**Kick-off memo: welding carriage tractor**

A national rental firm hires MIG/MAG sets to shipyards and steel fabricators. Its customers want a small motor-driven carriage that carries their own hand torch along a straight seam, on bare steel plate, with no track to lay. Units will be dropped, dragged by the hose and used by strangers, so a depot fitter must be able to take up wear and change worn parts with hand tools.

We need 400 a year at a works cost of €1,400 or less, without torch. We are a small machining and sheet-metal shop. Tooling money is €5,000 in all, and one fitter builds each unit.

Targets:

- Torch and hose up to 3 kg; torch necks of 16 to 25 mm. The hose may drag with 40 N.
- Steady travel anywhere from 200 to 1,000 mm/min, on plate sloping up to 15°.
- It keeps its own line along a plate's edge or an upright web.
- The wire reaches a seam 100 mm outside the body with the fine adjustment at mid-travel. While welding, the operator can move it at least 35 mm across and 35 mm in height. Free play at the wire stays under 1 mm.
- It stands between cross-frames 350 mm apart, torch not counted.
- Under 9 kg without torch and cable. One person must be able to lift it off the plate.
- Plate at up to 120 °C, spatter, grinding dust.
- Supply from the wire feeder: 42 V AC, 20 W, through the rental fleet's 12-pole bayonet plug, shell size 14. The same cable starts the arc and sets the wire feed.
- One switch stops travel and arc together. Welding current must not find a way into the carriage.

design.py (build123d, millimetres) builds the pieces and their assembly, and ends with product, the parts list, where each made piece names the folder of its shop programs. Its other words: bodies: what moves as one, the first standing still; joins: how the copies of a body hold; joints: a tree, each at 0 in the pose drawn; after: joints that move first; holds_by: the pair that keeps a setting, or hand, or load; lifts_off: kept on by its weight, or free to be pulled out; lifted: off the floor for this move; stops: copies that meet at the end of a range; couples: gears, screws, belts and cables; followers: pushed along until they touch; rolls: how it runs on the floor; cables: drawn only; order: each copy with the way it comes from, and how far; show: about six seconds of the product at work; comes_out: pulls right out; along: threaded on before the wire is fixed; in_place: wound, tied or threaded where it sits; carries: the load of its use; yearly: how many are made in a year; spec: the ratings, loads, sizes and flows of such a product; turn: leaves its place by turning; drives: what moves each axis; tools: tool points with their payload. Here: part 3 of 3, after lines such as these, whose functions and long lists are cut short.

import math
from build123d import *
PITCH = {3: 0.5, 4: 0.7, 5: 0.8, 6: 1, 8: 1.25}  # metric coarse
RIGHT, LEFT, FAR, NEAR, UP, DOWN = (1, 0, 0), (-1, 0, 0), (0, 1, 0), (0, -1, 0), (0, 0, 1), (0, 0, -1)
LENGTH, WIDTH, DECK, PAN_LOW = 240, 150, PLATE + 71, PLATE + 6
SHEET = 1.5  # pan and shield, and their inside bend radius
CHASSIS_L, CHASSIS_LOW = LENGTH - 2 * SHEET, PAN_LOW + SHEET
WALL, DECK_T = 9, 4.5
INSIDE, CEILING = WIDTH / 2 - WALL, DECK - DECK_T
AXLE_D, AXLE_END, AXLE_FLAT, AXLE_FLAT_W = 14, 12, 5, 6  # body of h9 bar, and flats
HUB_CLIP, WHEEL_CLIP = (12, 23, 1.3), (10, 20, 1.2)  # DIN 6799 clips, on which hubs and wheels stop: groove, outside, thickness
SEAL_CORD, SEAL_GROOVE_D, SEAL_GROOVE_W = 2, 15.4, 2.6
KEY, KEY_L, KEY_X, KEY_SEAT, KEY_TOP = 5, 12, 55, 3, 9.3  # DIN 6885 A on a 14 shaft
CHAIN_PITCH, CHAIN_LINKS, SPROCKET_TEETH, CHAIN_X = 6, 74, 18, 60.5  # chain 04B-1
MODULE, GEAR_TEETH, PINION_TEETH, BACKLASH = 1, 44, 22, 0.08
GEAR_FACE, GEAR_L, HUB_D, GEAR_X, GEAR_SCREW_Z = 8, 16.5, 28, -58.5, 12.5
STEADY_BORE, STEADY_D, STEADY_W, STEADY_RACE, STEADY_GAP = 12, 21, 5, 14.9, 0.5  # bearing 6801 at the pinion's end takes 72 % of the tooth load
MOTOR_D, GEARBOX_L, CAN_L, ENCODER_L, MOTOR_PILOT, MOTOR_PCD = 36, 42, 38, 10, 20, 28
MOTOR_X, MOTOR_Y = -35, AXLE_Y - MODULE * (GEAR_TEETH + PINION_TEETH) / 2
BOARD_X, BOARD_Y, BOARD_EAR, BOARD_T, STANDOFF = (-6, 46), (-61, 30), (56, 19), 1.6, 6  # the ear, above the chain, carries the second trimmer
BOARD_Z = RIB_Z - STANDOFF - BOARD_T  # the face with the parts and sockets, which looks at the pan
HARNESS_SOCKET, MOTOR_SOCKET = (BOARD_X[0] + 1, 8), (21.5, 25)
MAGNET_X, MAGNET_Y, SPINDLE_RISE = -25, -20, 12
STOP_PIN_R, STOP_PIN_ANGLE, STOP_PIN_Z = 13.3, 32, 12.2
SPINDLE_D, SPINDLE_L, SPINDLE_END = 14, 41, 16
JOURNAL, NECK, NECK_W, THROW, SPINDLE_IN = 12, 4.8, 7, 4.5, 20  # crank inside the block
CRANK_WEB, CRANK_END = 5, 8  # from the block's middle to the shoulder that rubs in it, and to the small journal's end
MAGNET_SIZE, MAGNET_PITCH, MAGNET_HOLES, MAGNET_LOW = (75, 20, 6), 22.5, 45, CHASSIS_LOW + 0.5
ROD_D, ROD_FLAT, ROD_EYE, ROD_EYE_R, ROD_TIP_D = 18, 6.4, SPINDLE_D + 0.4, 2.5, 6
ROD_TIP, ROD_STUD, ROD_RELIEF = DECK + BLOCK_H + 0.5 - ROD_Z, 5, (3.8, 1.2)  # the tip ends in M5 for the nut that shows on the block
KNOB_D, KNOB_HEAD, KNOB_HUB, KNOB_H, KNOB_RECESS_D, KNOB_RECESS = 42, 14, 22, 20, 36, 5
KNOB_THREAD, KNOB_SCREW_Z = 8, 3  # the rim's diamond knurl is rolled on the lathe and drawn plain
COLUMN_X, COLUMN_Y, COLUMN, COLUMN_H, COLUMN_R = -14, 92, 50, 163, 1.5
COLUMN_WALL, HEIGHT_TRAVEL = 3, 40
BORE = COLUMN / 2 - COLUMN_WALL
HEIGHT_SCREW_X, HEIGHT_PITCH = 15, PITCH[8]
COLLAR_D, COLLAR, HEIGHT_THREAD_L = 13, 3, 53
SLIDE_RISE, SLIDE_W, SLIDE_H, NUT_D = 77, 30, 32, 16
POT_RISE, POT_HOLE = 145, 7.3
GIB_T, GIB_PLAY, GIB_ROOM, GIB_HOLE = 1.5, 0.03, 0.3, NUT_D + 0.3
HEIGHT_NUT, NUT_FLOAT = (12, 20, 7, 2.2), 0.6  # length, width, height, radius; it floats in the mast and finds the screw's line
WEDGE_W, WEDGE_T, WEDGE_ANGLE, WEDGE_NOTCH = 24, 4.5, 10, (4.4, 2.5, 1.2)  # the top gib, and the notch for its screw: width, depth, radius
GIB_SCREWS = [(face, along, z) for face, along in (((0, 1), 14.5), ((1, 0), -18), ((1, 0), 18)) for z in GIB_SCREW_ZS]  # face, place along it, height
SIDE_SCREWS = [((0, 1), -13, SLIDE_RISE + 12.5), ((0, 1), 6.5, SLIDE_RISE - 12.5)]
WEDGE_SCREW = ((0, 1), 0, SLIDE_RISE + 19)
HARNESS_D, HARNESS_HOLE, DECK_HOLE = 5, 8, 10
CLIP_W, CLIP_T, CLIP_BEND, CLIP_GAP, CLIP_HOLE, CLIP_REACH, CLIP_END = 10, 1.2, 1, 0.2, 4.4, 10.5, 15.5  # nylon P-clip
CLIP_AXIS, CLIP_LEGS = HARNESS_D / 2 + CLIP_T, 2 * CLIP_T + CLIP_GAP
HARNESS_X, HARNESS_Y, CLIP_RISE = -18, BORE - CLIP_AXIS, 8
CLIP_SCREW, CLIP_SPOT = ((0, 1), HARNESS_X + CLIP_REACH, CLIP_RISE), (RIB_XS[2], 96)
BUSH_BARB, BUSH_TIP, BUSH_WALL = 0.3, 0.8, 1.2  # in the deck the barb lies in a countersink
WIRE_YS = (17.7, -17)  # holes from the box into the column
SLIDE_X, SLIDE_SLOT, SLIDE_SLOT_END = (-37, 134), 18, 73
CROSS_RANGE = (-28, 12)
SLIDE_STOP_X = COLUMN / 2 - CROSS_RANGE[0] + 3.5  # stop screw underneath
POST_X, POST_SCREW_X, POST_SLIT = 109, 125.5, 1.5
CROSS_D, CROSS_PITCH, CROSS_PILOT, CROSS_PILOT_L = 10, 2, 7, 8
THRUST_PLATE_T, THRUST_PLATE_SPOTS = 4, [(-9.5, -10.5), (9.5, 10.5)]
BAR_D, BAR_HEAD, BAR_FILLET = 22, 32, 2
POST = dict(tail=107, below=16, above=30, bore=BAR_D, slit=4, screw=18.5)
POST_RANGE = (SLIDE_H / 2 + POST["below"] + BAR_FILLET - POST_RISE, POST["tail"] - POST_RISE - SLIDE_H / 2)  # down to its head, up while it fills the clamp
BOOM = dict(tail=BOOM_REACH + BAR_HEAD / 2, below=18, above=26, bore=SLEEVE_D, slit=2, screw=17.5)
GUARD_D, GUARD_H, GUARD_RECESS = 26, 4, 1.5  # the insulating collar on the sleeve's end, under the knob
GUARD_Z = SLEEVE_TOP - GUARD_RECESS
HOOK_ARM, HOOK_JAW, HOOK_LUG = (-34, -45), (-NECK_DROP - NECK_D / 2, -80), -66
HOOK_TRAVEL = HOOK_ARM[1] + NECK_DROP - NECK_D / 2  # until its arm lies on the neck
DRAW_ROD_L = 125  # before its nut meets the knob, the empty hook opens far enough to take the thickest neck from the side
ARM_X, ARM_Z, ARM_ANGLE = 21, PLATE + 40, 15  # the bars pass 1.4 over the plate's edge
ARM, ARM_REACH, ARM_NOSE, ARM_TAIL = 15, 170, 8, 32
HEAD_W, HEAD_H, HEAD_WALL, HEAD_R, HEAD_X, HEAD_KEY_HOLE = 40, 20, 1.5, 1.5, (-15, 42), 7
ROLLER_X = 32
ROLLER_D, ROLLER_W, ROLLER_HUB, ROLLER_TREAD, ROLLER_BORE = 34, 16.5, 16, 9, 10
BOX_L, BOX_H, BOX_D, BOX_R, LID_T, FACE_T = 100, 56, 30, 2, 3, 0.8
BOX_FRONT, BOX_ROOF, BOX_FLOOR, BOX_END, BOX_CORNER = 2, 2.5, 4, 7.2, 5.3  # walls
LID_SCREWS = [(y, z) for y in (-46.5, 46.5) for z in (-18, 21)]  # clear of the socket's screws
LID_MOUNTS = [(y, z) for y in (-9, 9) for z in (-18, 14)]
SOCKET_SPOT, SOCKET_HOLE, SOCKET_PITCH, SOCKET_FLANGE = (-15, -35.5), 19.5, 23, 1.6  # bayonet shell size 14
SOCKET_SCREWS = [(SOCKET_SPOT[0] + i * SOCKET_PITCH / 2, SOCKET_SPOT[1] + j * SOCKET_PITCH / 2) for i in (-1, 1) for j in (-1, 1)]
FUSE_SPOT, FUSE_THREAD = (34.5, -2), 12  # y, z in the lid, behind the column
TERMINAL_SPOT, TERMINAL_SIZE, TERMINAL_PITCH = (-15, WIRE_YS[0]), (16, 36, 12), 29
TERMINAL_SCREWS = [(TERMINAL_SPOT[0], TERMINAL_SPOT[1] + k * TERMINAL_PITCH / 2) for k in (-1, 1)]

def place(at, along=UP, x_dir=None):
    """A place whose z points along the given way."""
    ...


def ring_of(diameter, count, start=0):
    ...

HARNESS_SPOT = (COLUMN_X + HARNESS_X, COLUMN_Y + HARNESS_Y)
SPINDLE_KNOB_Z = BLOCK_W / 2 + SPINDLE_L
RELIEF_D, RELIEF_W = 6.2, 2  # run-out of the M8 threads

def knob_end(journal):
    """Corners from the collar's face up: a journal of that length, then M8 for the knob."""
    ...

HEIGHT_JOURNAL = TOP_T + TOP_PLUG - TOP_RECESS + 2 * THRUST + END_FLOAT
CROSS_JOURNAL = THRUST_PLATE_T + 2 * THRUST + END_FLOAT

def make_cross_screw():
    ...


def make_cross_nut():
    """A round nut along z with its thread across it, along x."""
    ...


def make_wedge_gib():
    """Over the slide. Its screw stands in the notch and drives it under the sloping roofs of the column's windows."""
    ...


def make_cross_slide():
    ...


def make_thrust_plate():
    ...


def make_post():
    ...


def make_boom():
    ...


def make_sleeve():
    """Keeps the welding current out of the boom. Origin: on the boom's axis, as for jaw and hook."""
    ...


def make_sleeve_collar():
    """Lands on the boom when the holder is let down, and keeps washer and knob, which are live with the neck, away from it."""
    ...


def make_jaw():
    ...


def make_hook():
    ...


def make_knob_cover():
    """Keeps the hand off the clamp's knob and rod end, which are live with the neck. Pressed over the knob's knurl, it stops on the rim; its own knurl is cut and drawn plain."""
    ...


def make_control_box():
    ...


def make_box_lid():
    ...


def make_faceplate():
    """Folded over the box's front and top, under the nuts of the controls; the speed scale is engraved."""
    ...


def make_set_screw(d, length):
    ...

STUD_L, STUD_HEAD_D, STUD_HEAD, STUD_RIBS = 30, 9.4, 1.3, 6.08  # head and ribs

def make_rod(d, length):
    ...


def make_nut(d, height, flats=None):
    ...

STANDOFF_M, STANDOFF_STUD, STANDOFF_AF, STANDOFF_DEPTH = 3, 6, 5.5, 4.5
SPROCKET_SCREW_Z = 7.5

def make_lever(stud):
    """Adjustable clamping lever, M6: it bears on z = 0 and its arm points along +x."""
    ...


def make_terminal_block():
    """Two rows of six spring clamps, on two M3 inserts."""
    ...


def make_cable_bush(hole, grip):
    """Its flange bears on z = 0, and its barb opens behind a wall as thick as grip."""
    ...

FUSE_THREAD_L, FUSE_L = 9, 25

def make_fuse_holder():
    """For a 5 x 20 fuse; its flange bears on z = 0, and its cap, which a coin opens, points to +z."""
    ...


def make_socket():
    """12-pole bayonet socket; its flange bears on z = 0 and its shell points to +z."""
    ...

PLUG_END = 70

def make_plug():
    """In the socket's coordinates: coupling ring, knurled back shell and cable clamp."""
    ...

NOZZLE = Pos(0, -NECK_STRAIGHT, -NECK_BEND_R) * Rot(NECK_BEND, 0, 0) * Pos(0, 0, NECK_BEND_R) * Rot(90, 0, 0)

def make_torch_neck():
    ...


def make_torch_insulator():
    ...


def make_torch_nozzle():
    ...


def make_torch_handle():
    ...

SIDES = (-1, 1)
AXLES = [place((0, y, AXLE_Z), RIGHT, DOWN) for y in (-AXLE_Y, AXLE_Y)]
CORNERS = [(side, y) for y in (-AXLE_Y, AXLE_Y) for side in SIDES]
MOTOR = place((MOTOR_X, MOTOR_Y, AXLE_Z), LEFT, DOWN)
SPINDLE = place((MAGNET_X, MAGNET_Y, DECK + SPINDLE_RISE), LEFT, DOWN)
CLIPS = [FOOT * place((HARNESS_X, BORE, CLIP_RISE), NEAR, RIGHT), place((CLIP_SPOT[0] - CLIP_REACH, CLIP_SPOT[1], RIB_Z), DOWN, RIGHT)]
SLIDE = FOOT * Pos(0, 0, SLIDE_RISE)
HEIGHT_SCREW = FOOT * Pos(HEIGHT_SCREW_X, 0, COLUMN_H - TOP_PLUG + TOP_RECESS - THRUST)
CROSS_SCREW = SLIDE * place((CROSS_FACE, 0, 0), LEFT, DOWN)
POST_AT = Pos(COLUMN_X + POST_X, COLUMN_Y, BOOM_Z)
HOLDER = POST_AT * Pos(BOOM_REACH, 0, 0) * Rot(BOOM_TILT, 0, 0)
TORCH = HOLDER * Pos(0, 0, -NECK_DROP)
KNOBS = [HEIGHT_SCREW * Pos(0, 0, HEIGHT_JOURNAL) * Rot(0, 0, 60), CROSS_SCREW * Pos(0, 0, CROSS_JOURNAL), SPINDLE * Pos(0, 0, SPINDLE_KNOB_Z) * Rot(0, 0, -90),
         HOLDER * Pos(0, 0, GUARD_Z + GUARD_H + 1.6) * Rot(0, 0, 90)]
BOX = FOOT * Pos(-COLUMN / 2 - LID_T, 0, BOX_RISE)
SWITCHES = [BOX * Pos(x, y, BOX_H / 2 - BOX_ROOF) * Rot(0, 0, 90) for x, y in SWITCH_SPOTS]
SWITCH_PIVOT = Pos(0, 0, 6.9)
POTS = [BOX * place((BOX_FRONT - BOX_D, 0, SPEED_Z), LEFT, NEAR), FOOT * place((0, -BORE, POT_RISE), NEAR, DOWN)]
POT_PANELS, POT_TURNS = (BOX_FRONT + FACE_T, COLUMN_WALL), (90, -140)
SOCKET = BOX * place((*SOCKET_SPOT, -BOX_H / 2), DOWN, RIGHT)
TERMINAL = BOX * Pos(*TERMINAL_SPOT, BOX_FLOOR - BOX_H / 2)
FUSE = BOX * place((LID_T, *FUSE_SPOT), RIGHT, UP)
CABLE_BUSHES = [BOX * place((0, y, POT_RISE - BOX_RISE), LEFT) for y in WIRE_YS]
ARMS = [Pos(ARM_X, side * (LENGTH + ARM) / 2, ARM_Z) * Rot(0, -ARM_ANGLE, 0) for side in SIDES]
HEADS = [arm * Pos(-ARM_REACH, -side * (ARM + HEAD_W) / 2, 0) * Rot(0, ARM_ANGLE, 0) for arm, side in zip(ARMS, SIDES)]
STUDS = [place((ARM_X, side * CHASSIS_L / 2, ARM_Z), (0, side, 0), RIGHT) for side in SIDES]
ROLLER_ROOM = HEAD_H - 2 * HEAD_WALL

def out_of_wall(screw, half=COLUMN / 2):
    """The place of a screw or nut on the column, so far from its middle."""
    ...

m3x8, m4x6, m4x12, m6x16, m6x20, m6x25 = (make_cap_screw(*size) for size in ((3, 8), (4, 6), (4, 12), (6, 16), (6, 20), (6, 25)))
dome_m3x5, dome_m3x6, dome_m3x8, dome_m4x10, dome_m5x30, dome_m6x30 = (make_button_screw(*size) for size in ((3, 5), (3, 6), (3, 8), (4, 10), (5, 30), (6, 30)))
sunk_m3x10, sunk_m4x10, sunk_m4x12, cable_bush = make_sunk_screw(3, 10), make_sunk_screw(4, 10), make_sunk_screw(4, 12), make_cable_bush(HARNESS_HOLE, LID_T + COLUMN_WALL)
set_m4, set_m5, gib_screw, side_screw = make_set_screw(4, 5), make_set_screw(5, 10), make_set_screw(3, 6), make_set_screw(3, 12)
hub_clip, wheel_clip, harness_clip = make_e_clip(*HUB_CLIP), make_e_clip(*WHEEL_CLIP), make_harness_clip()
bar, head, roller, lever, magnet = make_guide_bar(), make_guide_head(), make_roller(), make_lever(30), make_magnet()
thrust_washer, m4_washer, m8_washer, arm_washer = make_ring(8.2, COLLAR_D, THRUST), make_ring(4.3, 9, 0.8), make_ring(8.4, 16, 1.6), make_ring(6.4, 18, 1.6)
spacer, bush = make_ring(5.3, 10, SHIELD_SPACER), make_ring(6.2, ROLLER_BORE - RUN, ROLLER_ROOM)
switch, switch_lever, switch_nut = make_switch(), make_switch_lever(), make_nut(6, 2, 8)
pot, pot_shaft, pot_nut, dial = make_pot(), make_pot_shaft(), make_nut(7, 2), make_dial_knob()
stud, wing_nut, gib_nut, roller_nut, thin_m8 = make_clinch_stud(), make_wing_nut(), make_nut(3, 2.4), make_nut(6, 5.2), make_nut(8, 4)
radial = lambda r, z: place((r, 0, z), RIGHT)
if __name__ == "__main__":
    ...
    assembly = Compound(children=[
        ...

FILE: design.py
        *[out_of_wall(screw, SLIDE_W / 2 + GIB_PLAY + GIB_T + 12) * side_screw for screw in SIDE_SCREWS],  # Side screw
        SLIDE * Pos(0, 0, SLIDE_H / 2 + GIB_PLAY) * make_wedge_gib(),  # Wedge gib-1
        out_of_wall(WEDGE_SCREW, WEDGE_W / 2 - WEDGE_NOTCH[1] + 20) * make_set_screw(3, 20),  # Wedge screw-1
        *[out_of_wall(screw) * gib_nut for screw in (*GIB_SCREWS, *SIDE_SCREWS, WEDGE_SCREW)],  # Gib nut
        SLIDE * make_cross_slide(),  # Cross slide-1
        SLIDE * place((0, 0, 0), FAR, RIGHT) * make_cross_nut(),  # Cross nut-1
        CROSS_SCREW * make_cross_screw(),  # Cross screw-1
        SLIDE * place((SLIDE_X[0] - THRUST_PLATE_T, 0, 0), RIGHT, FAR) * make_thrust_plate(),  # Thrust plate-1
        *[SLIDE * place((SLIDE_X[0] - THRUST_PLATE_T, y, z), LEFT) * sunk_m4x12 for y, z in THRUST_PLATE_SPOTS],  # Thrust screw
        SLIDE * place((SLIDE_STOP_X, 0, -SLIDE_H / 2), DOWN) * m4x6,  # Stop screw-2
        SLIDE * place((POST_SCREW_X, SLIDE_W / 2, 0), FAR, DOWN) * make_lever(35),  # Post lever-1
        POST_AT * make_post(),  # Post-1
        POST_AT * place((0, BAR_HEAD / 2, POST["screw"]), FAR, DOWN) * Rot(0, 0, 38) * lever,  # Clamp lever-1
        HOLDER * place((0, 0, 0), RIGHT, UP) * make_boom(),  # Boom-1
        HOLDER * place((BOOM["screw"], -BAR_HEAD / 2, 0), NEAR, RIGHT) * Rot(0, 0, -42) * lever,  # Clamp lever-2
        HOLDER * make_sleeve(),  # Sleeve-1
        HOLDER * make_jaw(),  # Jaw-1
        HOLDER * make_hook(),  # Hook-1
        HOLDER * Pos(0, 0, HOOK_ARM[1] + DRAW_ROD_L) * make_rod(8, DRAW_ROD_L),  # Draw rod-1
        HOLDER * Pos(0, 0, HOOK_ARM[1] + DRAW_ROD_L - 4) * thin_m8,  # Draw nut-1
        HOLDER * Pos(0, 0, GUARD_Z) * make_sleeve_collar(),  # Sleeve collar-1
        HOLDER * Pos(0, 0, GUARD_Z + GUARD_H) * m8_washer,  # Draw washer-1
        KNOBS[3] * make_knob_cover(),  # Knob cover-1
        TORCH * make_torch_neck(),  # Torch neck-1
        TORCH * make_torch_handle(),  # Torch handle-1
        TORCH * NOZZLE * make_torch_insulator(),  # Torch insulator-1
        TORCH * NOZZLE * make_torch_nozzle(),  # Torch nozzle-1
        BOX * make_control_box(),  # Control box-1
        BOX * place((0, 0, 0), RIGHT, FAR) * make_box_lid(),  # Box lid-1
        BOX * make_faceplate(),  # Faceplate-1
        *[BOX * place((LID_T, y, z), RIGHT) * dome_m3x8 for y, z in LID_SCREWS],  # Lid screw
        *[BOX * place((0, y, z), LEFT) * dome_m3x6 for y, z in LID_MOUNTS],  # Box screw
        *[at * switch for at in SWITCHES],  # Switch
        *[at * SWITCH_PIVOT * switch_lever for at in SWITCHES],  # Switch lever
        *[at * Pos(0, 0, BOX_ROOF + FACE_T) * switch_nut for at in SWITCHES],  # Switch nut
        *[at * pot for at in POTS],  # Potentiometer
        *[at * Rot(0, 0, turn) * pot_shaft for at, turn in zip(POTS, POT_TURNS)],  # Potentiometer shaft
        *[at * Pos(0, 0, panel) * pot_nut for at, panel in zip(POTS, POT_PANELS)],  # Potentiometer nut
        *[at * Rot(0, 0, turn) * Pos(0, 0, COLUMN_WALL + 0.5) * dial for at, turn in zip(POTS, POT_TURNS)],  # Dial knob
        SOCKET * make_socket(),  # Socket-1
        *[BOX * place((x, y, -BOX_H / 2 - SOCKET_FLANGE), DOWN) * dome_m3x5 for x, y in SOCKET_SCREWS],  # Socket screw
        SOCKET * make_plug(),  # Plug-1
        TERMINAL * make_terminal_block(),  # Terminal block-1
        *[BOX * place((x, y, -BOX_H / 2), DOWN) * sunk_m3x10 for x, y in TERMINAL_SCREWS],  # Terminal screw
        *[at * cable_bush for at in CABLE_BUSHES],  # Cable bush
        FUSE * make_fuse_holder(),  # Fuse holder-1
        FUSE * Pos(0, 0, -LID_T - 3) * make_nut(FUSE_THREAD, 3, 14),  # Fuse nut-1
        place((*HARNESS_SPOT, CEILING), DOWN) * make_cable_bush(DECK_HOLE, DECK_T - BUSH_TIP),  # Deck bush-1
        *[at * harness_clip for at in CLIPS],  # Harness clip
        *[at * Pos(CLIP_REACH, 0, CLIP_LEGS) * m4_washer for at in CLIPS],  # Clip washer
        *[at * dome_m4x10 for at in (out_of_wall(CLIP_SCREW), CLIPS[1] * Pos(CLIP_REACH, 0, CLIP_LEGS + 0.8))],  # Clip screw
        CLIPS[0] * Pos(CLIP_REACH, 0, CLIP_LEGS + 0.8) * make_nut(4, 3.2),  # Clip nut-1
        *[at * bar for at in ARMS],  # Guide bar
        *[at * radial(3 + 30, 0) * dome_m6x30 for at in ARMS],  # Crab screw
        *[at * Pos(0, 0, SHEET + ARM) * arm_washer for at in STUDS],  # Arm washer
        *[at * Pos(0, 0, SHEET + ARM + 1.6) * Rot(0, 0, 42) * wing_nut for at in STUDS],  # Wing nut
        *[at * Rot(90 + side * 90, 0, 0) * head for at, side in zip(HEADS, SIDES)],  # Guide head
        *[at * place((0, side * (HEAD_W / 2 - HEAD_WALL), 0), (0, -side, 0)) * m6x20 for at, side in zip(HEADS, SIDES)],  # Head screw
        *[at * Pos(ROLLER_X, 0, -ROLLER_ROOM / 2) * bush for at in HEADS],  # Roller bush
        *[at * Pos(ROLLER_X, 0, -ROLLER_W / 2) * roller for at in HEADS],  # Roller
        *[at * Pos(ROLLER_X, 0, HEAD_H / 2) * m6x25 for at in HEADS],  # Roller screw
        *[at * place((ROLLER_X, 0, -HEAD_H / 2), DOWN) * roller_nut for at in HEADS],  # Roller nut
    ])


# ---- The product ----

def copies(name, *numbers):
    return [f"{name}-{k}" for k in numbers or (1,)]


def every(name, count):
    return copies(name, *range(1, count + 1))


def spot(at, *offset):
    """A point in a place's own coordinates."""
    return list((at * Pos(*offset or (0, 0, 0))).position)


def way(at, direction=UP):
    return list(Vector(spot(at, *direction)) - at.position)


def made(name, material, finish, **more):
    return {name: {"folder": name.lower().replace(" ", "_"), "material": material, "finish": finish, **more}}


def bought(name, what, finish="zinc steel", **more):
    return {name: {"bought": what, "finish": finish, **more}}


def thread(male, d, start, end, pitch=None):
    return {"male": male, "d": d, "pitch": pitch or PITCH[d], "from": list(start), "to": list(end)}


def put(names, direction, travel, **more):
    return {"put": [names] if isinstance(names, str) else names, "from": list(direction), "travel": travel, **more}


def first(*names):
    return {"put": list(names)}


def terminal(x, y):
    return spot(TERMINAL, x, y, TERMINAL_SIZE[2])


def over(x, y, rise):
    """A point so far over the deck."""
    return x, y, DECK + rise


def lead(d, *points, finish="black rubber"):
    return {"d": d, "finish": finish, "through": [[body, list(at), list(heading)] for body, at, heading in points]}


ALUMINIUM, PROFILE, FREE_STEEL, STAINLESS, BRONZE = "aluminium 6061-T6", "aluminium 6063-T6", "free-cutting steel 11SMnPb30", "stainless steel 303", "phosphor bronze"
BLACK, CLEAR_ANODISED = "#202226 anodised aluminium", "#d8d8d2 anodised aluminium"
GEARMOTOR = "planetary gear motor 36 mm, 24 V, 0.4 A, 264:1, 11.4 rpm, 2.7 N m, Hall encoder"
TOGGLE = "toggle switch M6, on-off-on, DPDT, 3 A 250 V, long lever"
POTENTIOMETER = "rotary potentiometer 16 mm, 10k linear, D shaft 17, M7"
MIG_TORCH = "MIG torch 350 A, gas cooled, 24 degree neck"
BAYONET = "bayonet connector, shell 14, 12 poles, 250 V 7 A"
TORCH_PARTS = ["Torch neck-1", "Torch handle-1", "Torch insulator-1", "Torch nozzle-1"]
ENDS = ("front", "rear")
MAGNET = "block magnet NdFeB N42SH {} x {} x {}, 150 C, two countersunk holes, {} pole on the countersunk face"
MAGNET_PARTS = ["Lift rod-1", "Rod nut-1", "Pole plate-1", "Rod screw-1", *every("Magnet", 2), *every("South magnet", 2), *every("Magnet screw", 8)]
FUSE_HOLDER = "panel fuse holder 5 x 20, M12 x 1, 250 V 6.3 A, with fuse T 1.6 A"
MOTOR_OUTLET = spot(MOTOR, 0, 25, -GEARBOX_L - CAN_L - ENCODER_L / 2)
RAISED = {"height knob": HEIGHT_TRAVEL / HEIGHT_PITCH * 360}  # keeps the torch off the plate while it is set lower
SOCKET_BACK, POT_Z, HARNESS_AT, HARNESS_BEND = spot(SOCKET, 0, 0, -10), DECK + POT_RISE, COLUMN_Y + WIRE_YS[0], 15
LANE = (HARNESS_SPOT[0] - 0.5, COLUMN_Y + (SLIDE_W / 2 + GIB_T + BORE) / 2)  # between the rear side gib and the tube's wall, which rise with the harness
CLIP_AT = spot(CLIPS[1], 0, 0, CLIP_AXIS)
LOOP_R = (CLIP_AT[0] - HARNESS_SPOT[0]) / 2
LOOP_Z = CHASSIS_LOW + HARNESS_D + LOOP_R  # the loop's middle, with the column down


def axle_body(k):
    corners = (2 * k + 1, 2 * k + 2)
    return [*(c for name in ("Axle", "Sprocket", "Hub screw", "Hub clip", "Key") for c in copies(name, k + 1)),
            *(c for name in ("Wheel", "Wheel screw", "Wheel clip", "Bearing inner ring") for c in copies(name, *corners)), *copies("Tyre", *range(4 * k + 1, 4 * k + 5))]


def shifted(names, *by):
    return {name: list(by) for name in names}


def corner_steps(k):
    """Bearing, cap and seal of one corner."""
    out = (CORNERS[k - 1][0], 0, 0)
    return [put([f"Bearing inner ring-{k}", f"Bearing outer ring-{k}"], out, 40),
            {"group": f"cap {k}", "steps": [first(f"Bearing cap-{k}"), put(f"Axle seal-{k}", out, 10)]},
            put(f"@cap {k}", out, 30), put(copies("Cap screw", 3 * k - 2, 3 * k - 1, 3 * k), out, 25)]

def wheel_steps(k):
    """The tyres are stretched over the rim; the outer one is rolled aside to reach the set screw."""
    out = (CORNERS[k - 1][0], 0, 0)
    return [put(f"Wheel clip-{k}", DOWN, 25), put(f"Wheel-{k}", out, 25), put(f"Wheel screw-{k}", DOWN, 35), {"put": copies("Tyre", 2 * k - 1, 2 * k), "in_place": "opened"}]


def arm_steps(k):
    out, inward = (0, SIDES[k - 1], 0), (0, -SIDES[k - 1], 0)
    return [{"group": f"roller {k}", "steps": [first(f"Roller-{k}"), put(f"Roller bush-{k}", UP, 25)]},
            {"group": f"arm {k}", "steps": [
                first(f"Guide bar-{k}"), put(f"Crab screw-{k}", way(ARMS[k - 1], RIGHT), 40), put(f"Guide head-{k}", inward, 20),
                {"put": [f"Head screw-{k}"], "path": [[0, 22 * inward[1], 0], [-30, 0, 0]]},
                put(f"@roller {k}", RIGHT, 40), put(f"Roller screw-{k}", UP, 40), put(f"Roller nut-{k}", DOWN, 15)]},
            put(f"@arm {k}", out, 40), put(f"Arm washer-{k}", out, 20), put(f"Wing nut-{k}", out, 20)]


product = {
    "name": "Welding carriage",
    "yearly": 400,
    "pieces": {
        **made("Chassis", PROFILE, "#f2dc12 paint"),
        **made("Pan", "stainless steel 304", "stainless steel"),
        **made("Shield", "steel DC01", "black paint"),
        **made("Wheel", ALUMINIUM, BLACK),
        **made("Axle", STAINLESS, "stainless steel"),
        **made("Bearing cap", ALUMINIUM, "aluminium"),
        **made("Gear", BRONZE, "bronze"),
        **made("Pinion", "steel C45", "blackened steel"),
        **made("Motor bracket", ALUMINIUM, "aluminium"),
        **made("Tensioner", "acetal (POM)", "white plastic"),
        **made("Control board", "FR4", "green plastic"),
        **made("Pole plate", "mild steel S235", "zinc steel"),
        **made("Lift rod", FREE_STEEL, "zinc steel", threads=[thread(True, 5, (0, 0, ROD_TIP + ROD_RELIEF[1]), (0, 0, ROD_TIP + ROD_STUD))]),
        **made("Magnet block", ALUMINIUM, BLACK),
        **made("Magnet spindle", FREE_STEEL, "blackened steel", threads=[
            thread(True, 8, (0, 0, -CRANK_END - RELIEF_W), (0, 0, -CRANK_END - SPINDLE_END)), thread(True, 8, (0, 0, SPINDLE_KNOB_Z + RELIEF_W), (0, 0, SPINDLE_KNOB_Z + SPINDLE_IN))]),
        **made("Knob", ALUMINIUM, BLACK, threads=[thread(False, 8, (0, 0, 0), (0, 0, KNOB_H - KNOB_RECESS))]),
        **made("Mast", ALUMINIUM, "dark grey anodised aluminium"),
        **made("Column", PROFILE, BLACK),
        **made("Column top", ALUMINIUM, BLACK),
        **made("Height screw", STAINLESS, "stainless steel", threads=[
            thread(True, 8, (0, 0, -COLLAR - RELIEF_W), (0, 0, -COLLAR - HEIGHT_THREAD_L)), thread(True, 8, (0, 0, HEIGHT_JOURNAL - 1), (0, 0, knob_end(HEIGHT_JOURNAL)[-1][1]))]),
        **made("Height nut", BRONZE, "bronze", threads=[thread(False, 8, (0, 0, -HEIGHT_NUT[2] / 2), (0, 0, HEIGHT_NUT[2] / 2))]),
        **made("Height gib", BRONZE, "bronze"),
        **made("Mast gib", BRONZE, "bronze"),
        **made("Cross slide", ALUMINIUM, BLACK),
        **made("Cross gib", BRONZE, "bronze"),
        **made("Side gib", BRONZE, "bronze"),
        **made("Wedge gib", BRONZE, "bronze"),
        **made("Cross screw", STAINLESS, "stainless steel", threads=[thread(True, 8, (0, 0, CROSS_JOURNAL - 1), (0, 0, knob_end(CROSS_JOURNAL)[-1][1]))]),
        **made("Cross nut", "brass C360", "nickel"),
        **made("Thrust plate", "mild steel S235", "blackened steel"),
        **made("Post", ALUMINIUM, CLEAR_ANODISED),
        **made("Boom", ALUMINIUM, CLEAR_ANODISED),
        **made("Sleeve", "phenolic laminate", "#2c2e34 plastic"),
        **made("Sleeve collar", "phenolic laminate", "#2c2e34 plastic"),
        **made("Knob cover", "acetal (POM)", "#2c2e34 plastic"),
        **made("Jaw", ALUMINIUM, "#4a525c anodised aluminium"),
        **made("Hook", "structural steel S355", "zinc steel"),
        **made("Guide bar", PROFILE, BLACK),
        **made("Guide head", "mild steel S235", "blackened steel"),
        **made("Roller", "brass C360", "brass"),
        **made("Control box", ALUMINIUM, BLACK),
        **made("Box lid", "aluminium 5052-H32", BLACK),
        **made("Faceplate", "aluminium 5052-H32", "#9a9ca0 anodised aluminium"),
        **bought("Gearbox", GEARMOTOR, "steel", material="steel", grams=230, threads=[thread(False, 3, (x, y, 0), (x, y, -8)) for x, y in ring_of(MOTOR_PCD, 4, 45)]),
        **bought("Motor", GEARMOTOR, material="steel", grams=160),
        **bought("Motor shaft", GEARMOTOR, "steel", material="steel C45", grams=11),
        **bought("Sprocket", f"sprocket 04B-1, {SPROCKET_TEETH} teeth, bore 14, keyway 5", "steel", material="steel C45", grams=52,
                 threads=[thread(False, 4, (HUB_D / 2, 0, SPROCKET_SCREW_Z), (KEY_TOP, 0, SPROCKET_SCREW_Z))]),
        **bought("Chain", f"roller chain 04B-1, simplex, {CHAIN_LINKS} pitches", "steel", material="steel", grams=53),
        **bought("Bearing inner ring", "BEARING 6001", "steel"),
        **bought("Bearing outer ring", "BEARING 6001", "steel"),
        **bought("Steady inner ring", "BEARING 6801", "steel"),
        **bought("Steady outer ring", "BEARING 6801", "steel"),
        **bought("Hub clip", f"DIN6799 {HUB_CLIP[0]}", "blackened steel"),
        **bought("Wheel clip", f"DIN6799 {WHEEL_CLIP[0]}", "blackened steel"),
        **bought("Tyre", "round drive ring 52 x 6, silicone 70 Shore A, stretched 5 % on its wheel", "#55504c rubber", material="silicone", grams=6.2),
        **bought("Axle seal", f"ORING {AXLE_END}x{SEAL_CORD}", "red rubber", material="silicone"),
        **bought("Key", "parallel key DIN6885 A 5 x 5 x 12, steel C45", "steel", material="steel C45", grams=2.1),
        **bought("Magnet", MAGNET.format(*MAGNET_SIZE, "north"), "nickel", material="neodymium", grams=65),
        **bought("South magnet", MAGNET.format(*MAGNET_SIZE, "south"), "nickel", material="neodymium", grams=65),
        **bought("Disc spring", "disc spring DIN 2093 C, 16 x 8.2 x 0.4, 154 N", "blackened steel", material="spring steel 51CrV4", grams=0.47, flexible=True),
        **bought("Thrust washer", "thrust washer 8.2 x 13 x 1.5, sintered bronze", "bronze", material="sintered bronze", grams=0.9),
        **bought("Standoff", "male-female hexagon standoff M3 x 6 + 6, 5.5 across flats, brass", "brass", material="brass", grams=1.4,
                 threads=[thread(True, 3, (0, 0, -0.75), (0, 0, -STANDOFF_STUD)), thread(False, 3, (0, 0, STANDOFF), (0, 0, STANDOFF - STANDOFF_DEPTH))]),
        **bought("Shield spacer", "aluminium spacer 5.3 x 10 x 22", "aluminium", material="aluminium", grams=3.4),
        **bought("Roller bush", "spacer sleeve 6.2 x 10 x 17, ground steel", "steel", material="steel", grams=6.3),
        **bought("Post lever", "adjustable clamping lever M6 x 35, lever 63 mm", "#26282c plastic", material="PA6-GF30 and steel", grams=34, threads=[thread(True, 6, (0, 0, 0), (0, 0, -35))]),
        **bought("Clamp lever", "adjustable clamping lever M6 x 30, lever 63 mm", "#26282c plastic", material="PA6-GF30 and steel", grams=33, threads=[thread(True, 6, (0, 0, 0), (0, 0, -30))]),
        **bought("Switch", TOGGLE, "nickel", material="brass and thermoset plastic", grams=4.4, threads=[thread(True, 6, (0, 0, 0.5), (0, 0, 9), 0.75)]),
        **bought("Switch lever", TOGGLE, "chrome", material="brass", grams=1.2),
        **bought("Switch nut", "panel nut M6 x 0.75, 8 across flats", "nickel", material="brass", grams=0.5, threads=[thread(False, 6, (0, 0, 0), (0, 0, 2), 0.75)]),
        **bought("Potentiometer", POTENTIOMETER, material="zinc steel", grams=6.5, threads=[thread(True, 7, (0, 0, 1), (0, 0, 7), 0.75)]),
        **bought("Potentiometer shaft", POTENTIOMETER, "aluminium", material="aluminium", grams=1.4),
        **bought("Potentiometer nut", "panel nut M7 x 0.75, 10 across flats", "nickel", material="brass", grams=0.8, threads=[thread(False, 7, (0, 0, 0), (0, 0, 2), 0.75)]),
        **bought("Dial knob", "push-on control knob 25 x 18, 6 mm D shaft", "#26282c plastic", material="ABS", grams=6),
        **bought("Socket", BAYONET, "nickel", material="zinc", grams=22),
        **bought("Plug", BAYONET, "nickel", material="zinc", grams=65),
        **bought("Terminal block", "spring-clamp terminal block, 12 poles in two rows, 250 V 6 A", "orange plastic", material="PA6", grams=11,
                 threads=[thread(False, 3, (0, k * TERMINAL_PITCH / 2, 0), (0, k * TERMINAL_PITCH / 2, 7)) for k in (-1, 1)]),
        **bought("Cable bush", "snap-in rubber grommet for an 8 mm hole, 5.6 bore, grip 6", "black rubber", material="rubber", grams=0.25),
        **bought("Deck bush", "snap-in rubber grommet for a 10 mm hole, 7.6 bore, grip 3.7", "black rubber", material="rubber", grams=0.3),
        **bought("Harness clip", "nylon P-clip 5 mm, 10 wide, M4, black", "black plastic", material="PA6", grams=0.6, flexible=True),
        **bought("Fuse holder", FUSE_HOLDER, "black plastic", material="thermoset plastic and brass", grams=6, threads=[thread(True, FUSE_THREAD, (0, 0, -0.5), (0, 0, -FUSE_THREAD_L), 1)]),
        **bought("Fuse nut", "panel nut M12 x 1, 14 across flats", "nickel", material="brass", grams=1.4, threads=[thread(False, FUSE_THREAD, (0, 0, 0), (0, 0, 3), 1)]),
        **bought("Torch neck", MIG_TORCH, "#d6d0c4 nickel", material="brass", grams=220, prop=True),
        **bought("Torch handle", MIG_TORCH, "#1e1e1e plastic", material="PA6-GF30", grams=200, prop=True),
        **bought("Torch insulator", MIG_TORCH, "#6e6258 plastic", material="bakelite", grams=15, prop=True),
        **bought("Torch nozzle", MIG_TORCH, "#9c8c90 nickel", material="copper", grams=125, prop=True),
        **bought("Stop pin", "slotted spring pin ISO 8752 3 x 16, heavy duty, 6.32 kN", "blackened steel", material="spring steel", grams=0.53, flexible=True),
        **bought("Arm stud", f"heavy-duty self-clinching stud M6 x {STUD_L}, headed, for 1.5 sheet, hardened stainless", "stainless steel", material="stainless steel 420", grams=6.3,
                 threads=[thread(True, 6, (0, 0, 2 * SHEET), (0, 0, STUD_L))]),
        **bought("Tensioner washer", "mudguard washer M5, 40 x 1.5, zinc steel", material="steel", grams=14.5),
        **bought("Arm washer", "large or penny washer ISO7093 M6, 18 x 1.6, zinc steel", material="steel", grams=2.8),
        **{name: {"bought": what, "finish": "zinc steel"} for what, names in {
            "ISO4762 M3x8": ["Cap screw"], "ISO4762 M4x6": ["Stop screw"], "ISO4762 M4x12": ["Block screw"], "ISO4762 M6x16": ["Mast screw"],
            "ISO4762 M6x20": ["Head screw"], "ISO4762 M6x25": ["Roller screw"], "ISO7380 M3x5": ["Socket screw", "Board screw"], "ISO7380 M3x6": ["Box screw"],
            "ISO7380 M3x8": ["Lid screw", "Motor screw"], "ISO7380 M4x10": ["Pan screw", "Top screw", "Clip screw"], "ISO7380 M5x20": ["Tensioner screw"],
            "ISO7380 M5x30": ["Shield screw"], "ISO7380 M6x30": ["Crab screw"], "ISO10642 M3x10": ["Terminal screw"], "ISO10642 M4x10": ["Magnet screw", "Bracket screw"],
            "ISO10642 M4x12": ["Thrust screw"], "ISO10642 M5x16": ["Rod screw"], "ISO4026 M3x6": ["Gib screw"], "ISO4026 M3x12": ["Side screw"], "ISO4026 M3x20": ["Wedge screw"],
            "ISO4026 M4x5": ["Hub screw", "Knob screw"], "ISO4026 M5x10": ["Wheel screw"], "ISO4032 M3": ["Gib nut"], "ISO4032 M4": ["Clip nut"], "ISO4032 M5": ["Rod nut"],
            "ISO4032 M6": ["Roller nut"], "ISO4035 M8": ["Draw nut"], "DIN315 M6": ["Wing nut"], "ISO7089 M4": ["Clip washer"],
            "ISO7089 M8": ["Spindle washer", "Draw washer"], f"ROD M8x{DRAW_ROD_L}": ["Draw rod"]}.items() for name in names},
        **bought("Lock nut", "ISO4032 M8"),
        **bought("Spindle nut", "ISO4035 M8", "blackened steel"),
    },
    "bodies": {
        "chassis": ["Chassis-1"],
        "front axle": axle_body(0),
        "rear axle": [*axle_body(1), "Gear-1", "Key-3", "Hub screw-3", "Hub clip-3"],
        "motor shaft": ["Motor shaft-1", "Pinion-1", "Hub screw-4", "Steady inner ring-1"],
        "magnet spindle": ["Magnet spindle-1", "Stop pin-1", "Spindle washer-1", "Disc spring-1", *every("Spindle nut", 2), "Lock nut-1", "Knob-3", "Knob screw-3"],
        "magnet": MAGNET_PARTS,
        "column": ["Column-1", "Column top-1", *every("Top screw", 3), "Height gib-1", "Mast gib-1", *every("Gib screw", 6), *every("Gib nut", 9),
                   "Cross gib-1", *every("Side gib", 2), *every("Side screw", 2), "Wedge gib-1", "Wedge screw-1", "Cross nut-1",
                   "Harness clip-1", "Clip washer-1", "Clip screw-1", "Clip nut-1", "Fuse holder-1", "Fuse nut-1",
                   "Control box-1", "Box lid-1", "Faceplate-1", *every("Lid screw", 4), *every("Box screw", 4), *every("Switch", 2), *every("Switch nut", 2),
                   *every("Potentiometer", 2), *every("Potentiometer nut", 2), "Socket-1", *every("Socket screw", 4), "Plug-1",
                   "Terminal block-1", *every("Terminal screw", 2), *every("Cable bush", 2)],
        "height screw": ["Height screw-1", "Knob-1", "Knob screw-1", *copies("Thrust washer", 1, 2)],
        "cross slide": ["Cross slide-1", "Thrust plate-1", *every("Thrust screw", 2), "Stop screw-2", "Post lever-1"],
        "cross screw": ["Cross screw-1", "Knob-2", "Knob screw-2", *copies("Thrust washer", 3, 4)],
        "post": ["Post-1", "Clamp lever-1"],
        "boom": ["Boom-1", "Clamp lever-2"],
        "torch holder": ["Sleeve-1", "Sleeve collar-1", "Jaw-1", "Draw washer-1", *TORCH_PARTS],
        "hook": ["Hook-1", "Draw rod-1", "Draw nut-1"],
        "clamp knob": ["Knob-4", "Knob cover-1"],
        **{f"{end} arm": [f"{name}-{k}" for name in ("Guide bar", "Crab screw", "Guide head", "Head screw", "Roller bush", "Roller screw", "Roller nut")] for k, end in enumerate(ENDS, 1)},
        **{f"{end} roller": [f"Roller-{k}"] for k, end in enumerate(ENDS, 1)},
        "run switch": ["Switch lever-1"],
        "weld switch": ["Switch lever-2"],
        "speed dial": ["Potentiometer shaft-1", "Dial knob-1"],
        "wire feed dial": ["Potentiometer shaft-2", "Dial knob-2"],
    },
    "joins": [
        *[[stud, "Pan-1", "press"] for stud in every("Arm stud", 2)],  # clinched: the sheet flows into the ribs
        *[[f"Bearing inner ring-{k}", f"Axle-{(k + 1) // 2}", "press"] for k in range(1, 5)],
        ["Steady inner ring-1", "Pinion-1", "press"],
        *[[f"Dial knob-{k}", f"Potentiometer shaft-{k}", "press"] for k in (1, 2)],
        ["Stop pin-1", "Magnet spindle-1", "press"],
        ["Jaw-1", "Sleeve-1", "glue"],
        ["Knob cover-1", "Knob-4", "press"],
        *[["Draw rod-1", other, "glue"] for other in ("Hook-1", "Draw nut-1")],  # screwed together with thread locker
        *[[bush, "Column-1", "snap"] for bush in every("Cable bush", 2)],
        ["Deck bush-1", "Chassis-1", "snap"],
    ],
    "joints": [
        {"name": "travel", "type": "hinge", "on": "chassis", "moves": "rear axle", "at": spot(AXLES[1]), "axis": LEFT},
        {"name": "front axle", "type": "hinge", "on": "chassis", "moves": "front axle", "at": spot(AXLES[0]), "axis": LEFT},
        {"name": "motor", "type": "hinge", "on": "chassis", "moves": "motor shaft", "at": spot(MOTOR), "axis": LEFT},
        {"name": "height", "type": "slide", "on": "chassis", "moves": "column", "at": spot(SLIDE), "axis": UP, "range": [0, HEIGHT_TRAVEL]},
        {"name": "height knob", "type": "hinge", "on": "column", "moves": "height screw", "at": spot(HEIGHT_SCREW), "axis": UP, "range": [0, RAISED["height knob"]]},
        {"name": "cross", "type": "slide", "on": "column", "moves": "cross slide", "at": spot(SLIDE), "axis": RIGHT, "range": list(CROSS_RANGE)},
        {"name": "cross knob", "type": "hinge", "on": "cross slide", "moves": "cross screw", "at": spot(CROSS_SCREW), "axis": RIGHT, "range": [v / CROSS_PITCH * 360 for v in CROSS_RANGE]},
        {"name": "post", "type": "turn-slide", "on": "cross slide", "moves": "post", "at": spot(SLIDE, POST_X, 0, 0), "axis": UP, "range": {"slide": list(POST_RANGE), "turn": [-68, 115]},
         "after": RAISED, "comes_out": True, "holds_by": ["Cross slide-1", "Post-1"]},
        {"name": "boom", "type": "turn-slide", "on": "post", "moves": "boom", "at": spot(POST_AT), "axis": RIGHT, "range": {"slide": [-68, 0], "turn": [-180, 180]},
         "comes_out": True, "holds_by": ["Post-1", "Boom-1"]},
        {"name": "holder", "type": "turn-slide", "on": "boom", "moves": "torch holder", "at": spot(HOLDER), "axis": way(HOLDER),
         "range": {"slide": [BAR_HEAD / 2 - GUARD_Z, 0], "turn": [-56, 76]}, "after": RAISED, "holds_by": ["Boom-1", "Sleeve-1"]},
        {"name": "hook", "type": "slide", "on": "torch holder", "moves": "hook", "at": spot(HOLDER), "axis": way(HOLDER), "range": [-HOOK_TRAVEL, 0]},
        {"name": "clamp knob", "type": "hinge", "on": "torch holder", "moves": "clamp knob", "at": spot(KNOBS[3]), "axis": way(HOLDER),
         "range": [0, HOOK_TRAVEL / PITCH[KNOB_THREAD] * 360], "lifts_off": True},  # a nut on the draw rod: when slack, only weight keeps it down on its washer
        {"name": "magnet knob", "type": "hinge", "on": "chassis", "moves": "magnet spindle", "at": spot(SPINDLE), "axis": LEFT, "range": [0, 190], "holds_by": ["Spindle washer-1", "Magnet block-1"]},
        {"name": "magnet lift", "type": "slide", "on": "chassis", "moves": "magnet", "at": [MAGNET_X, MAGNET_Y, DECK], "axis": UP, "range": [0, 2 * THROW]},
        # Lifted off the plate, an arm swings under to the arc's side, to follow a web. Backing out its crab screw gives 5 more of slide the other way,
        # and its head is levelled on the head screw; both screws are drawn fixed
        *[{"name": f"{end} arm", "type": "turn-slide", "on": "chassis", "moves": f"{end} arm", "at": spot(at), "axis": way(at, RIGHT), "about": FAR,
           "range": {"slide": [0, 5], "turn": [ARM_ANGLE - 180, 23]}, "lifted": True, "holds_by": [f"Arm washer-{k}", f"Guide bar-{k}"]}
          for k, (end, at) in enumerate(zip(ENDS, ARMS), 1)],
        *[{"name": f"{end} roller", "type": "hinge", "on": f"{end} arm", "moves": f"{end} roller", "at": spot(at, ROLLER_X, 0, 0), "axis": UP} for end, at in zip(ENDS, HEADS)],
        *[{"name": name, "type": "hinge", "on": "column", "moves": name, "at": spot(at * SWITCH_PIVOT), "axis": RIGHT, "range": [-12, 12], "holds_by": [f"Switch-{k}", f"Switch lever-{k}"]}
          for k, (name, at) in enumerate(zip(("run switch", "weld switch"), SWITCHES), 1)],
        *[{"name": name, "type": "hinge", "on": "column", "moves": name, "at": spot(at), "axis": way(at, DOWN), "range": ends}
          for name, at, ends in zip(("speed dial", "wire feed dial"), POTS, ([-150, 150], [-110, 190]))],
    ],
    "stops": [
        {"joint": "height", "at": 0, "between": ["Column-1", "Chassis-1"]},
        {"joint": "height", "at": HEIGHT_TRAVEL, "between": ["Cross nut-1", "Mast-1"]},
        {"joint": "cross", "at": CROSS_RANGE[0], "between": ["Stop screw-2", "Column-1"]},
        {"joint": "cross", "at": CROSS_RANGE[1], "between": ["Cross slide-1", "Cross nut-1"]},
        *[{"joint": "hook", "at": end, "between": ["Hook-1", "Torch neck-1"]} for end in (-HOOK_TRAVEL, 0)],
        {"joint": "magnet knob", "at": 0, "between": ["Stop pin-1", "Chassis-1"]},
        {"joint": "magnet knob", "at": 190, "between": ["Stop pin-1", "Stop screw-1"]},
    ],
    "couples": [
        {"follows": "motor", "drive": "travel", "ratio": -GEAR_TEETH / PINION_TEETH, "between": ["Pinion-1", "Gear-1"]},
        {"follows": "front axle", "drive": "travel", "between": ["Sprocket-1", "Sprocket-2"], "belt": "Chain-1"},
        {"follows": "height", "drive": "height knob", "ratio": HEIGHT_PITCH / 360, "between": ["Height nut-1", "Height screw-1"]},
        {"follows": "cross", "drive": "cross knob", "ratio": CROSS_PITCH / 360, "between": ["Cross nut-1", "Cross screw-1"]},
        {"follows": "hook", "drive": "clamp knob", "ratio": -PITCH[KNOB_THREAD] / 360, "between": ["Draw rod-1", "Knob-4"]},
    ],
    "followers": [{"joint": "magnet lift", "between": ["Lift rod-1", "Magnet spindle-1"], "toward": -1}],
    "rolls": {"along": FAR, "wheels": [["front axle", "Tyre-2"], ["travel", "Tyre-6"]], "driven_by": "travel"},
    "drives": [{"joint": "travel", "by": ["Gearbox-1", "Motor shaft-1"], "rated": 5.1, "peak": 8.5, "speed": 34}],
    "tools": [{"on": "Jaw-1", "at": spot(TORCH), "payload_kg": 3}],  # an estimate, for torch and hose
    "carries": [{"on": ["Jaw-1"], "newtons": 30}],
    # Rails: 42 V AC, 0.5 A, from the wire feeder through plug, socket and the fuse in the box's lid (T 1.6 A), then terminal block and harness to J1; behind the bridge, 58 V DC.
    #   The harness is a loom of twelve ETFE wires of 0.14 mm2 in a sleeve of silicone on glass braid, which spatter doesn't burn; its contacts go into their plug under the deck.
    #   This is extra-low voltage and the frame has no earth, so that no welding current can return through the cable.
    #   24 V, 1 A, from step-down converter U1, for motor and relay; 5 V, 30 mA, from U2, for controller, encoder and speed potentiometer.
    # Motor, 0.4 A rated and limited to 0.64 A: H-bridge U4, J2 pins 1 and 2, motor lead. Encoder: U3, J2 pins 3 to 6, same lead. There is no brake or fan.
    # Run switch, which is also the stop: one pole carries the 24 V for U4 and relay K1, the other gives U3 the direction; harness, J1.
    # Weld switch: in series with K1's coil, which U3 drives through Q1; K1's contact closes the feeder's trigger; harness, J1. Speed potentiometer: U3's analogue input; harness, J1.
    # Wire feed potentiometer: three cores straight to the socket, read by the feeder.
    "cables": [
        lead(11, ("column", spot(SOCKET, 0, 0, PLUG_END), DOWN), ("column", over(-76, 54, 12), (-1, -0.1, -0.5)), ("chassis", over(-136, 50, -5), (-1, 0, -0.3)),
             ("chassis", over(-180, 52, -26), (-1, 0.1, -0.7)), ("chassis", over(-210, 90, -54), (0, 1, -0.25)), ("chassis", over(-205, 183, -65), FAR), ("chassis", over(-201, 418, -65), FAR)),
        lead(HARNESS_D, ("column", terminal(0, 0), UP), ("column", (terminal(0, 0)[0], HARNESS_AT, POT_Z - HARNESS_BEND), UP),
             ("column", (terminal(0, 0)[0] + HARNESS_BEND, HARNESS_AT, POT_Z), RIGHT), ("column", (COLUMN_X - BORE, HARNESS_AT, POT_Z), RIGHT),
             ("column", (COLUMN_X - BORE + HARNESS_BEND, HARNESS_AT - 1, POT_Z - HARNESS_BEND), DOWN),
             ("column", over(*LANE, SLIDE_RISE + 20), DOWN), ("column", over(*LANE, SLIDE_RISE - 20), DOWN), ("column", over(*HARNESS_SPOT, CLIP_RISE + CLIP_W / 2), DOWN),
             ("column", over(*HARNESS_SPOT, CLIP_RISE - CLIP_W / 2), DOWN), ("chassis", (*HARNESS_SPOT, CEILING), DOWN), ("chassis", (*HARNESS_SPOT, LOOP_Z), DOWN),
             ("chassis", (HARNESS_SPOT[0] + LOOP_R, HARNESS_SPOT[1] + 2, LOOP_Z - LOOP_R), RIGHT), ("chassis", (CLIP_AT[0], CLIP_AT[1] + 18, LOOP_Z), UP),
             *[("chassis", spot(CLIPS[1], 0, k * CLIP_W / 2, CLIP_AXIS), NEAR) for k in SIDES],
             ("chassis", (0, MOTOR_Y + 8, CLIP_AT[2]), (-1, -0.6, 0)), ("chassis", (HARNESS_SOCKET[0] - 26, HARNESS_SOCKET[1] + 17, BOARD_Z), NEAR),
             ("chassis", (HARNESS_SOCKET[0] - 11, HARNESS_SOCKET[1], BOARD_Z - 4), RIGHT), ("chassis", (*HARNESS_SOCKET, BOARD_Z - 4), RIGHT), finish="grey plastic"),
        lead(3, ("chassis", MOTOR_OUTLET, NEAR), ("chassis", over(46, 2, -43), (-0.5, -1, -0.2)), ("chassis", over(33, -7, -48), LEFT), ("chassis", over(MOTOR_SOCKET[0], 10, -49), FAR),
             ("chassis", (*MOTOR_SOCKET, BOARD_Z - 14), UP), ("chassis", (*MOTOR_SOCKET, BOARD_Z - 6), UP), finish="grey plastic"),
        lead(1.5, ("column", Vector(SOCKET_BACK) + (-5, 0, 0), UP), ("column", over(-61, 70, 130), FAR), ("column", over(-60, 100, 132), FAR), ("column", over(-68, 120, 137), FAR),
             ("column", spot(FUSE, 3, 0, -FUSE_L), RIGHT), finish="brown plastic"),
        lead(1.5, ("column", spot(FUSE, -3, 0, -FUSE_L), LEFT), ("column", over(-66, 119, 131), (0.5, -1, 0)), ("column", terminal(-3.5, 5.7), DOWN), finish="brown plastic"),
        lead(3, ("column", SOCKET_BACK, UP), ("column", over(-55, 72, 133), FAR), ("column", over(-53.5, 88, 134), FAR), ("column", terminal(3.5, -9.5), DOWN)),
        lead(2, ("column", spot(SWITCHES[0], 0, 0, -14), DOWN), ("column", over(-57, 70, 139), FAR), ("column", over(-57, 94, 138), FAR), ("column", terminal(3.5, -5.7), DOWN), finish="red plastic"),
        lead(2, ("column", spot(SWITCHES[1], 0, 0, -14), DOWN), ("column", over(-54, 118, 136), DOWN), ("column", terminal(3.5, 9.5), DOWN), finish="red plastic"),
        lead(2, ("column", spot(POTS[0], 0, -14, -3.5), DOWN), ("column", over(-66.5, 99, 122), FAR), ("column", over(-66.5, 110, 132), (0.3, 1, 0)), ("column", terminal(-3.5, 9.5), DOWN), finish="blue plastic"),
        lead(2, ("column", spot(POTS[1], 0, -14, -3.5), LEFT), ("column", spot(CABLE_BUSHES[1]), LEFT), ("column", over(-49, 66, 134), (0, -0.7, -1)),
             ("column", Vector(SOCKET_BACK) + (5, 0, 0), DOWN), finish="blue plastic"),
    ],
    "spec": {
        "grams": 7000, "volts": 42, "watts": 20,
        "work": [{"drive": "height knob", "by": "hand", "out": "height", "travel": HEIGHT_TRAVEL, "newtons": 60},
                 {"drive": "cross knob", "by": "hand", "out": "cross", "travel": CROSS_RANGE[1] - CROSS_RANGE[0], "newtons": 30},
                 {"drive": "clamp knob", "by": "hand", "out": "hook", "travel": HOOK_TRAVEL, "newtons": 1000},
                 {"drive": "magnet knob", "by": "hand", "out": "magnet lift", "travel": 2 * THROW, "newtons": 200}],
    },
    # All set screws but the gibs', the screws of motor, bracket, lift rod, magnets and rollers, and the nut on the lift rod go in with medium thread locker.
    # The drive is built with the chassis on its back. Each axle lies in its two seats and is pushed aside, so that one hub at a time goes on its end; the hub is then locked against its clip.
    "order": [
        first("Chassis-1"),
        put("Deck bush-1", DOWN, 80), put("Mast-1", UP, 20), put(every("Mast screw", 4), DOWN, 80),
        put("Magnet block-1", UP, 20), put(every("Block screw", 2), DOWN, 80), put("Stop screw-1", LEFT, 15),
        {"group": "pinion", "steps": [first("Pinion-1"), put(["Steady inner ring-1", "Steady outer ring-1"], LEFT, 15)]},
        {"group": "motor", "steps": [first("Motor bracket-1"), {"put": ["@pinion"], "path": [[STEADY_W + 0.25, 0, 0], [0, 0, -40]]}, put(["Gearbox-1", "Motor-1", "Motor shaft-1"], RIGHT, 30),
                                     *[{"put": [f"Motor screw-{k}"], "path": [[-9, 0, 0], [0, -25 * math.copysign(1, y), 0]]} for k, (x, y) in enumerate(ring_of(MOTOR_PCD, 4, 45), 1)],
                                     put("Hub screw-4", DOWN, 15)]},
        put("@motor", DOWN, 70), put(every("Bracket screw", 2), DOWN, 70),
        {"group": "front axle", "steps": [first("Axle-1"), put("Key-1", DOWN, 10)]},
        {"group": "rear axle", "steps": [first("Axle-2"), put(copies("Key", 2, 3), DOWN, 10)]},
        put("@front axle", RIGHT, 200), put("Sprocket-1", DOWN, 60, aside=shifted(["Axle-1", "Key-1"], -52, 0, 0)),
        put("@rear axle", RIGHT, 200), put("Gear-1", FAR, 70, aside=shifted(["Axle-2", "Key-2", "Key-3"], 58, 0, 0)),
        put("Sprocket-2", DOWN, 60, aside=shifted(["Axle-2", "Key-2", "Key-3"], -52, 0, 0)),
        put(every("Hub clip", 3), DOWN, 40), put(every("Hub screw", 2), DOWN, 30), put("Hub screw-3", FAR, 40),
        *[step for k in range(1, 5) for step in corner_steps(k)],
        {"put": ["Chain-1"], "in_place": "wound"},  # laid on open and closed with its connecting link
        {"put": ["Tensioner-1"], "path": [[-16, 0, 0], [0, 0, -50]]}, put("Tensioner washer-1", RIGHT, 15), put("Tensioner screw-1", RIGHT, 30),
        put(every("Standoff", 4), DOWN, 70), put("Control board-1", DOWN, 50, path=[[0, 0, -0.5], [-4, -8, 0], [0, 0, -50]]), put(every("Board screw", 4), DOWN, 50),
        {"group": "column", "steps": [first("Column-1"), put(["Potentiometer-2", "Potentiometer shaft-2"], FAR, 20, path=[[0, 20, 0], [0, 0, 40]]),
                                      put("Potentiometer nut-2", NEAR, 20), put("Dial knob-2", NEAR, 20),
                                      put("Harness clip-1", DOWN, 20), put("Clip screw-1", FAR, 15), *[{"put": [name], "path": [[0, -10, 0], [0, 0, -20]]} for name in ("Clip washer-1", "Clip nut-1")]]},
        put("Height nut-1", RIGHT, 20), put("Mast gib-1", RIGHT, 20), put("@column", UP, 170),
        put("Harness clip-2", DOWN, 8, path=[[0, 0, -8], [0, 40, 0]]), put("Clip washer-2", DOWN, 60), put("Clip screw-2", DOWN, 60),
        {"group": "magnet", "steps": [first("Lift rod-1"), put("Pole plate-1", DOWN, 30), put("Rod screw-1", DOWN, 30),
                                      put(every("Magnet", 2), RIGHT, 85), put(every("South magnet", 2), RIGHT, 85), put(every("Magnet screw", 8), DOWN, 30)]},
        put("@magnet", DOWN, 110), put("Rod nut-1", UP, 15),
        {"group": "spindle", "steps": [first("Magnet spindle-1"), put("Stop pin-1", way(SPINDLE * Rot(0, 0, STOP_PIN_ANGLE), RIGHT), 15),
                                       put("Knob-3", LEFT, 25), put("Spindle nut-2", LEFT, 20), put("Knob screw-3", way(KNOBS[2], RIGHT), 15)]},
        put("@spindle", LEFT, 70, aside=shifted(MAGNET_PARTS, 0, 0, THROW + (ROD_EYE - NECK) / 2)),
        put("Spindle washer-1", RIGHT, 20), put("Disc spring-1", RIGHT, 20), put("Spindle nut-1", RIGHT, 20), put("Lock nut-1", RIGHT, 20),
        {"group": "pan", "steps": [first("Pan-1"), put("Arm stud-1", FAR, 35), put("Arm stud-2", NEAR, 35)]},
        put("@pan", DOWN, 80), put(copies("Pan screw", 1, 2), NEAR, 15), put(copies("Pan screw", 3, 4), FAR, 15),
        *[step for k in range(1, 5) for step in wheel_steps(k)],
        put(every("Shield spacer", 2), RIGHT, 30), put("Shield-1", RIGHT, 50), put(every("Shield screw", 2), RIGHT, 40),
        put("Height gib-1", UP, 170), {"put": ["Cross gib-1"], "path": [[0, 0, 3], [60, 0, 0]]},
        put("Cross slide-1", RIGHT, 80), put(every("Side gib", 2), LEFT, 60), put("Wedge gib-1", LEFT, 60), put("Cross nut-1", NEAR, 60), put("Stop screw-2", DOWN, 15),
        put([*every("Gib screw", 2), *every("Side screw", 2), "Wedge screw-1"], FAR, 25), put(copies("Gib screw", 3, 4, 5, 6), RIGHT, 15),
        put(copies("Gib nut", 1, 2, 7, 8, 9), FAR, 15), put(copies("Gib nut", 3, 4, 5, 6), RIGHT, 15),
        put("Cross screw-1", LEFT, 130, lead=CROSS_PITCH, at=spot(CROSS_SCREW)), put("Thrust washer-3", LEFT, 35), put("Thrust plate-1", LEFT, 35), put(every("Thrust screw", 2), LEFT, 35),
        put("Thrust washer-4", LEFT, 30), put("Knob-2", LEFT, 30), put("Knob screw-2", DOWN, 15),
        put("Height screw-1", UP, 80), put("Thrust washer-1", UP, 40), put("Column top-1", UP, 40), put(copies("Top screw", 1, 2), RIGHT, 15), put("Top screw-3", FAR, 15),
        put("Thrust washer-2", UP, 30), put("Knob-1", UP, 30), put("Knob screw-1", way(KNOBS[0], RIGHT), 15),
        put("Box lid-1", LEFT, 20), put(every("Box screw", 4), LEFT, 15), put(every("Cable bush", 2), LEFT, 15), put("Fuse holder-1", RIGHT, 35), put("Fuse nut-1", LEFT, 30),
        {"group": "box", "steps": [
            first("Control box-1"), put("Faceplate-1", (-1, 0, 1), 15),
            *[{"put": [f"Switch-{k}", f"Switch lever-{k}"], "path": [[0, 0, -27], [40, 0, 0]]} for k in (1, 2)], put(every("Switch nut", 2), UP, 30),
            put(["Potentiometer-1", "Potentiometer shaft-1"], RIGHT, 50), put("Potentiometer nut-1", LEFT, 20), put("Dial knob-1", LEFT, 20),
            put("Socket-1", DOWN, 20), put(every("Socket screw", 4), DOWN, 20), put("Terminal block-1", RIGHT, 40), put(every("Terminal screw", 2), DOWN, 20)]},
        put("@box", LEFT, 60), put(every("Lid screw", 4), RIGHT, 15), put("Plug-1", DOWN, 15),  # then locked by a twist of its ring
        *arm_steps(1), *arm_steps(2),
        put("Post-1", UP, 70), put("Post lever-1", FAR, 40), put("Boom-1", RIGHT, 40), put("Clamp lever-1", FAR, 35),
        {"group": "jaw", "steps": [first("Jaw-1"), put("Sleeve-1", way(HOLDER), 20)]},
        put("@jaw", way(HOLDER, DOWN), 70), put("Clamp lever-2", way(HOLDER, NEAR), 35),
        put(TORCH_PARTS, way(HOLDER, DOWN), 30), put("Hook-1", LEFT, 40), put("Draw rod-1", way(HOLDER), 110),
        *[put(name, way(HOLDER), 45) for name in ("Sleeve collar-1", "Draw washer-1", "Knob-4", "Draw nut-1", "Knob cover-1")],
    ],
    "show": [
        {"move": {"height knob": 7200, "magnet knob": 190}, "seconds": 1},
        {"move": {"cross knob": -3600, "holder.turn": 25}, "seconds": 0.8},
        {"move": {"cross knob": 0, "holder.turn": 0, "height knob": 0, "magnet knob": 0}, "seconds": 1.2},
        {"move": {"run switch": 12, "weld switch": 12, "speed dial": 120}, "seconds": 0.4},
        {"move": {"travel": 360}, "seconds": 3, "steady": True},
    ],
}
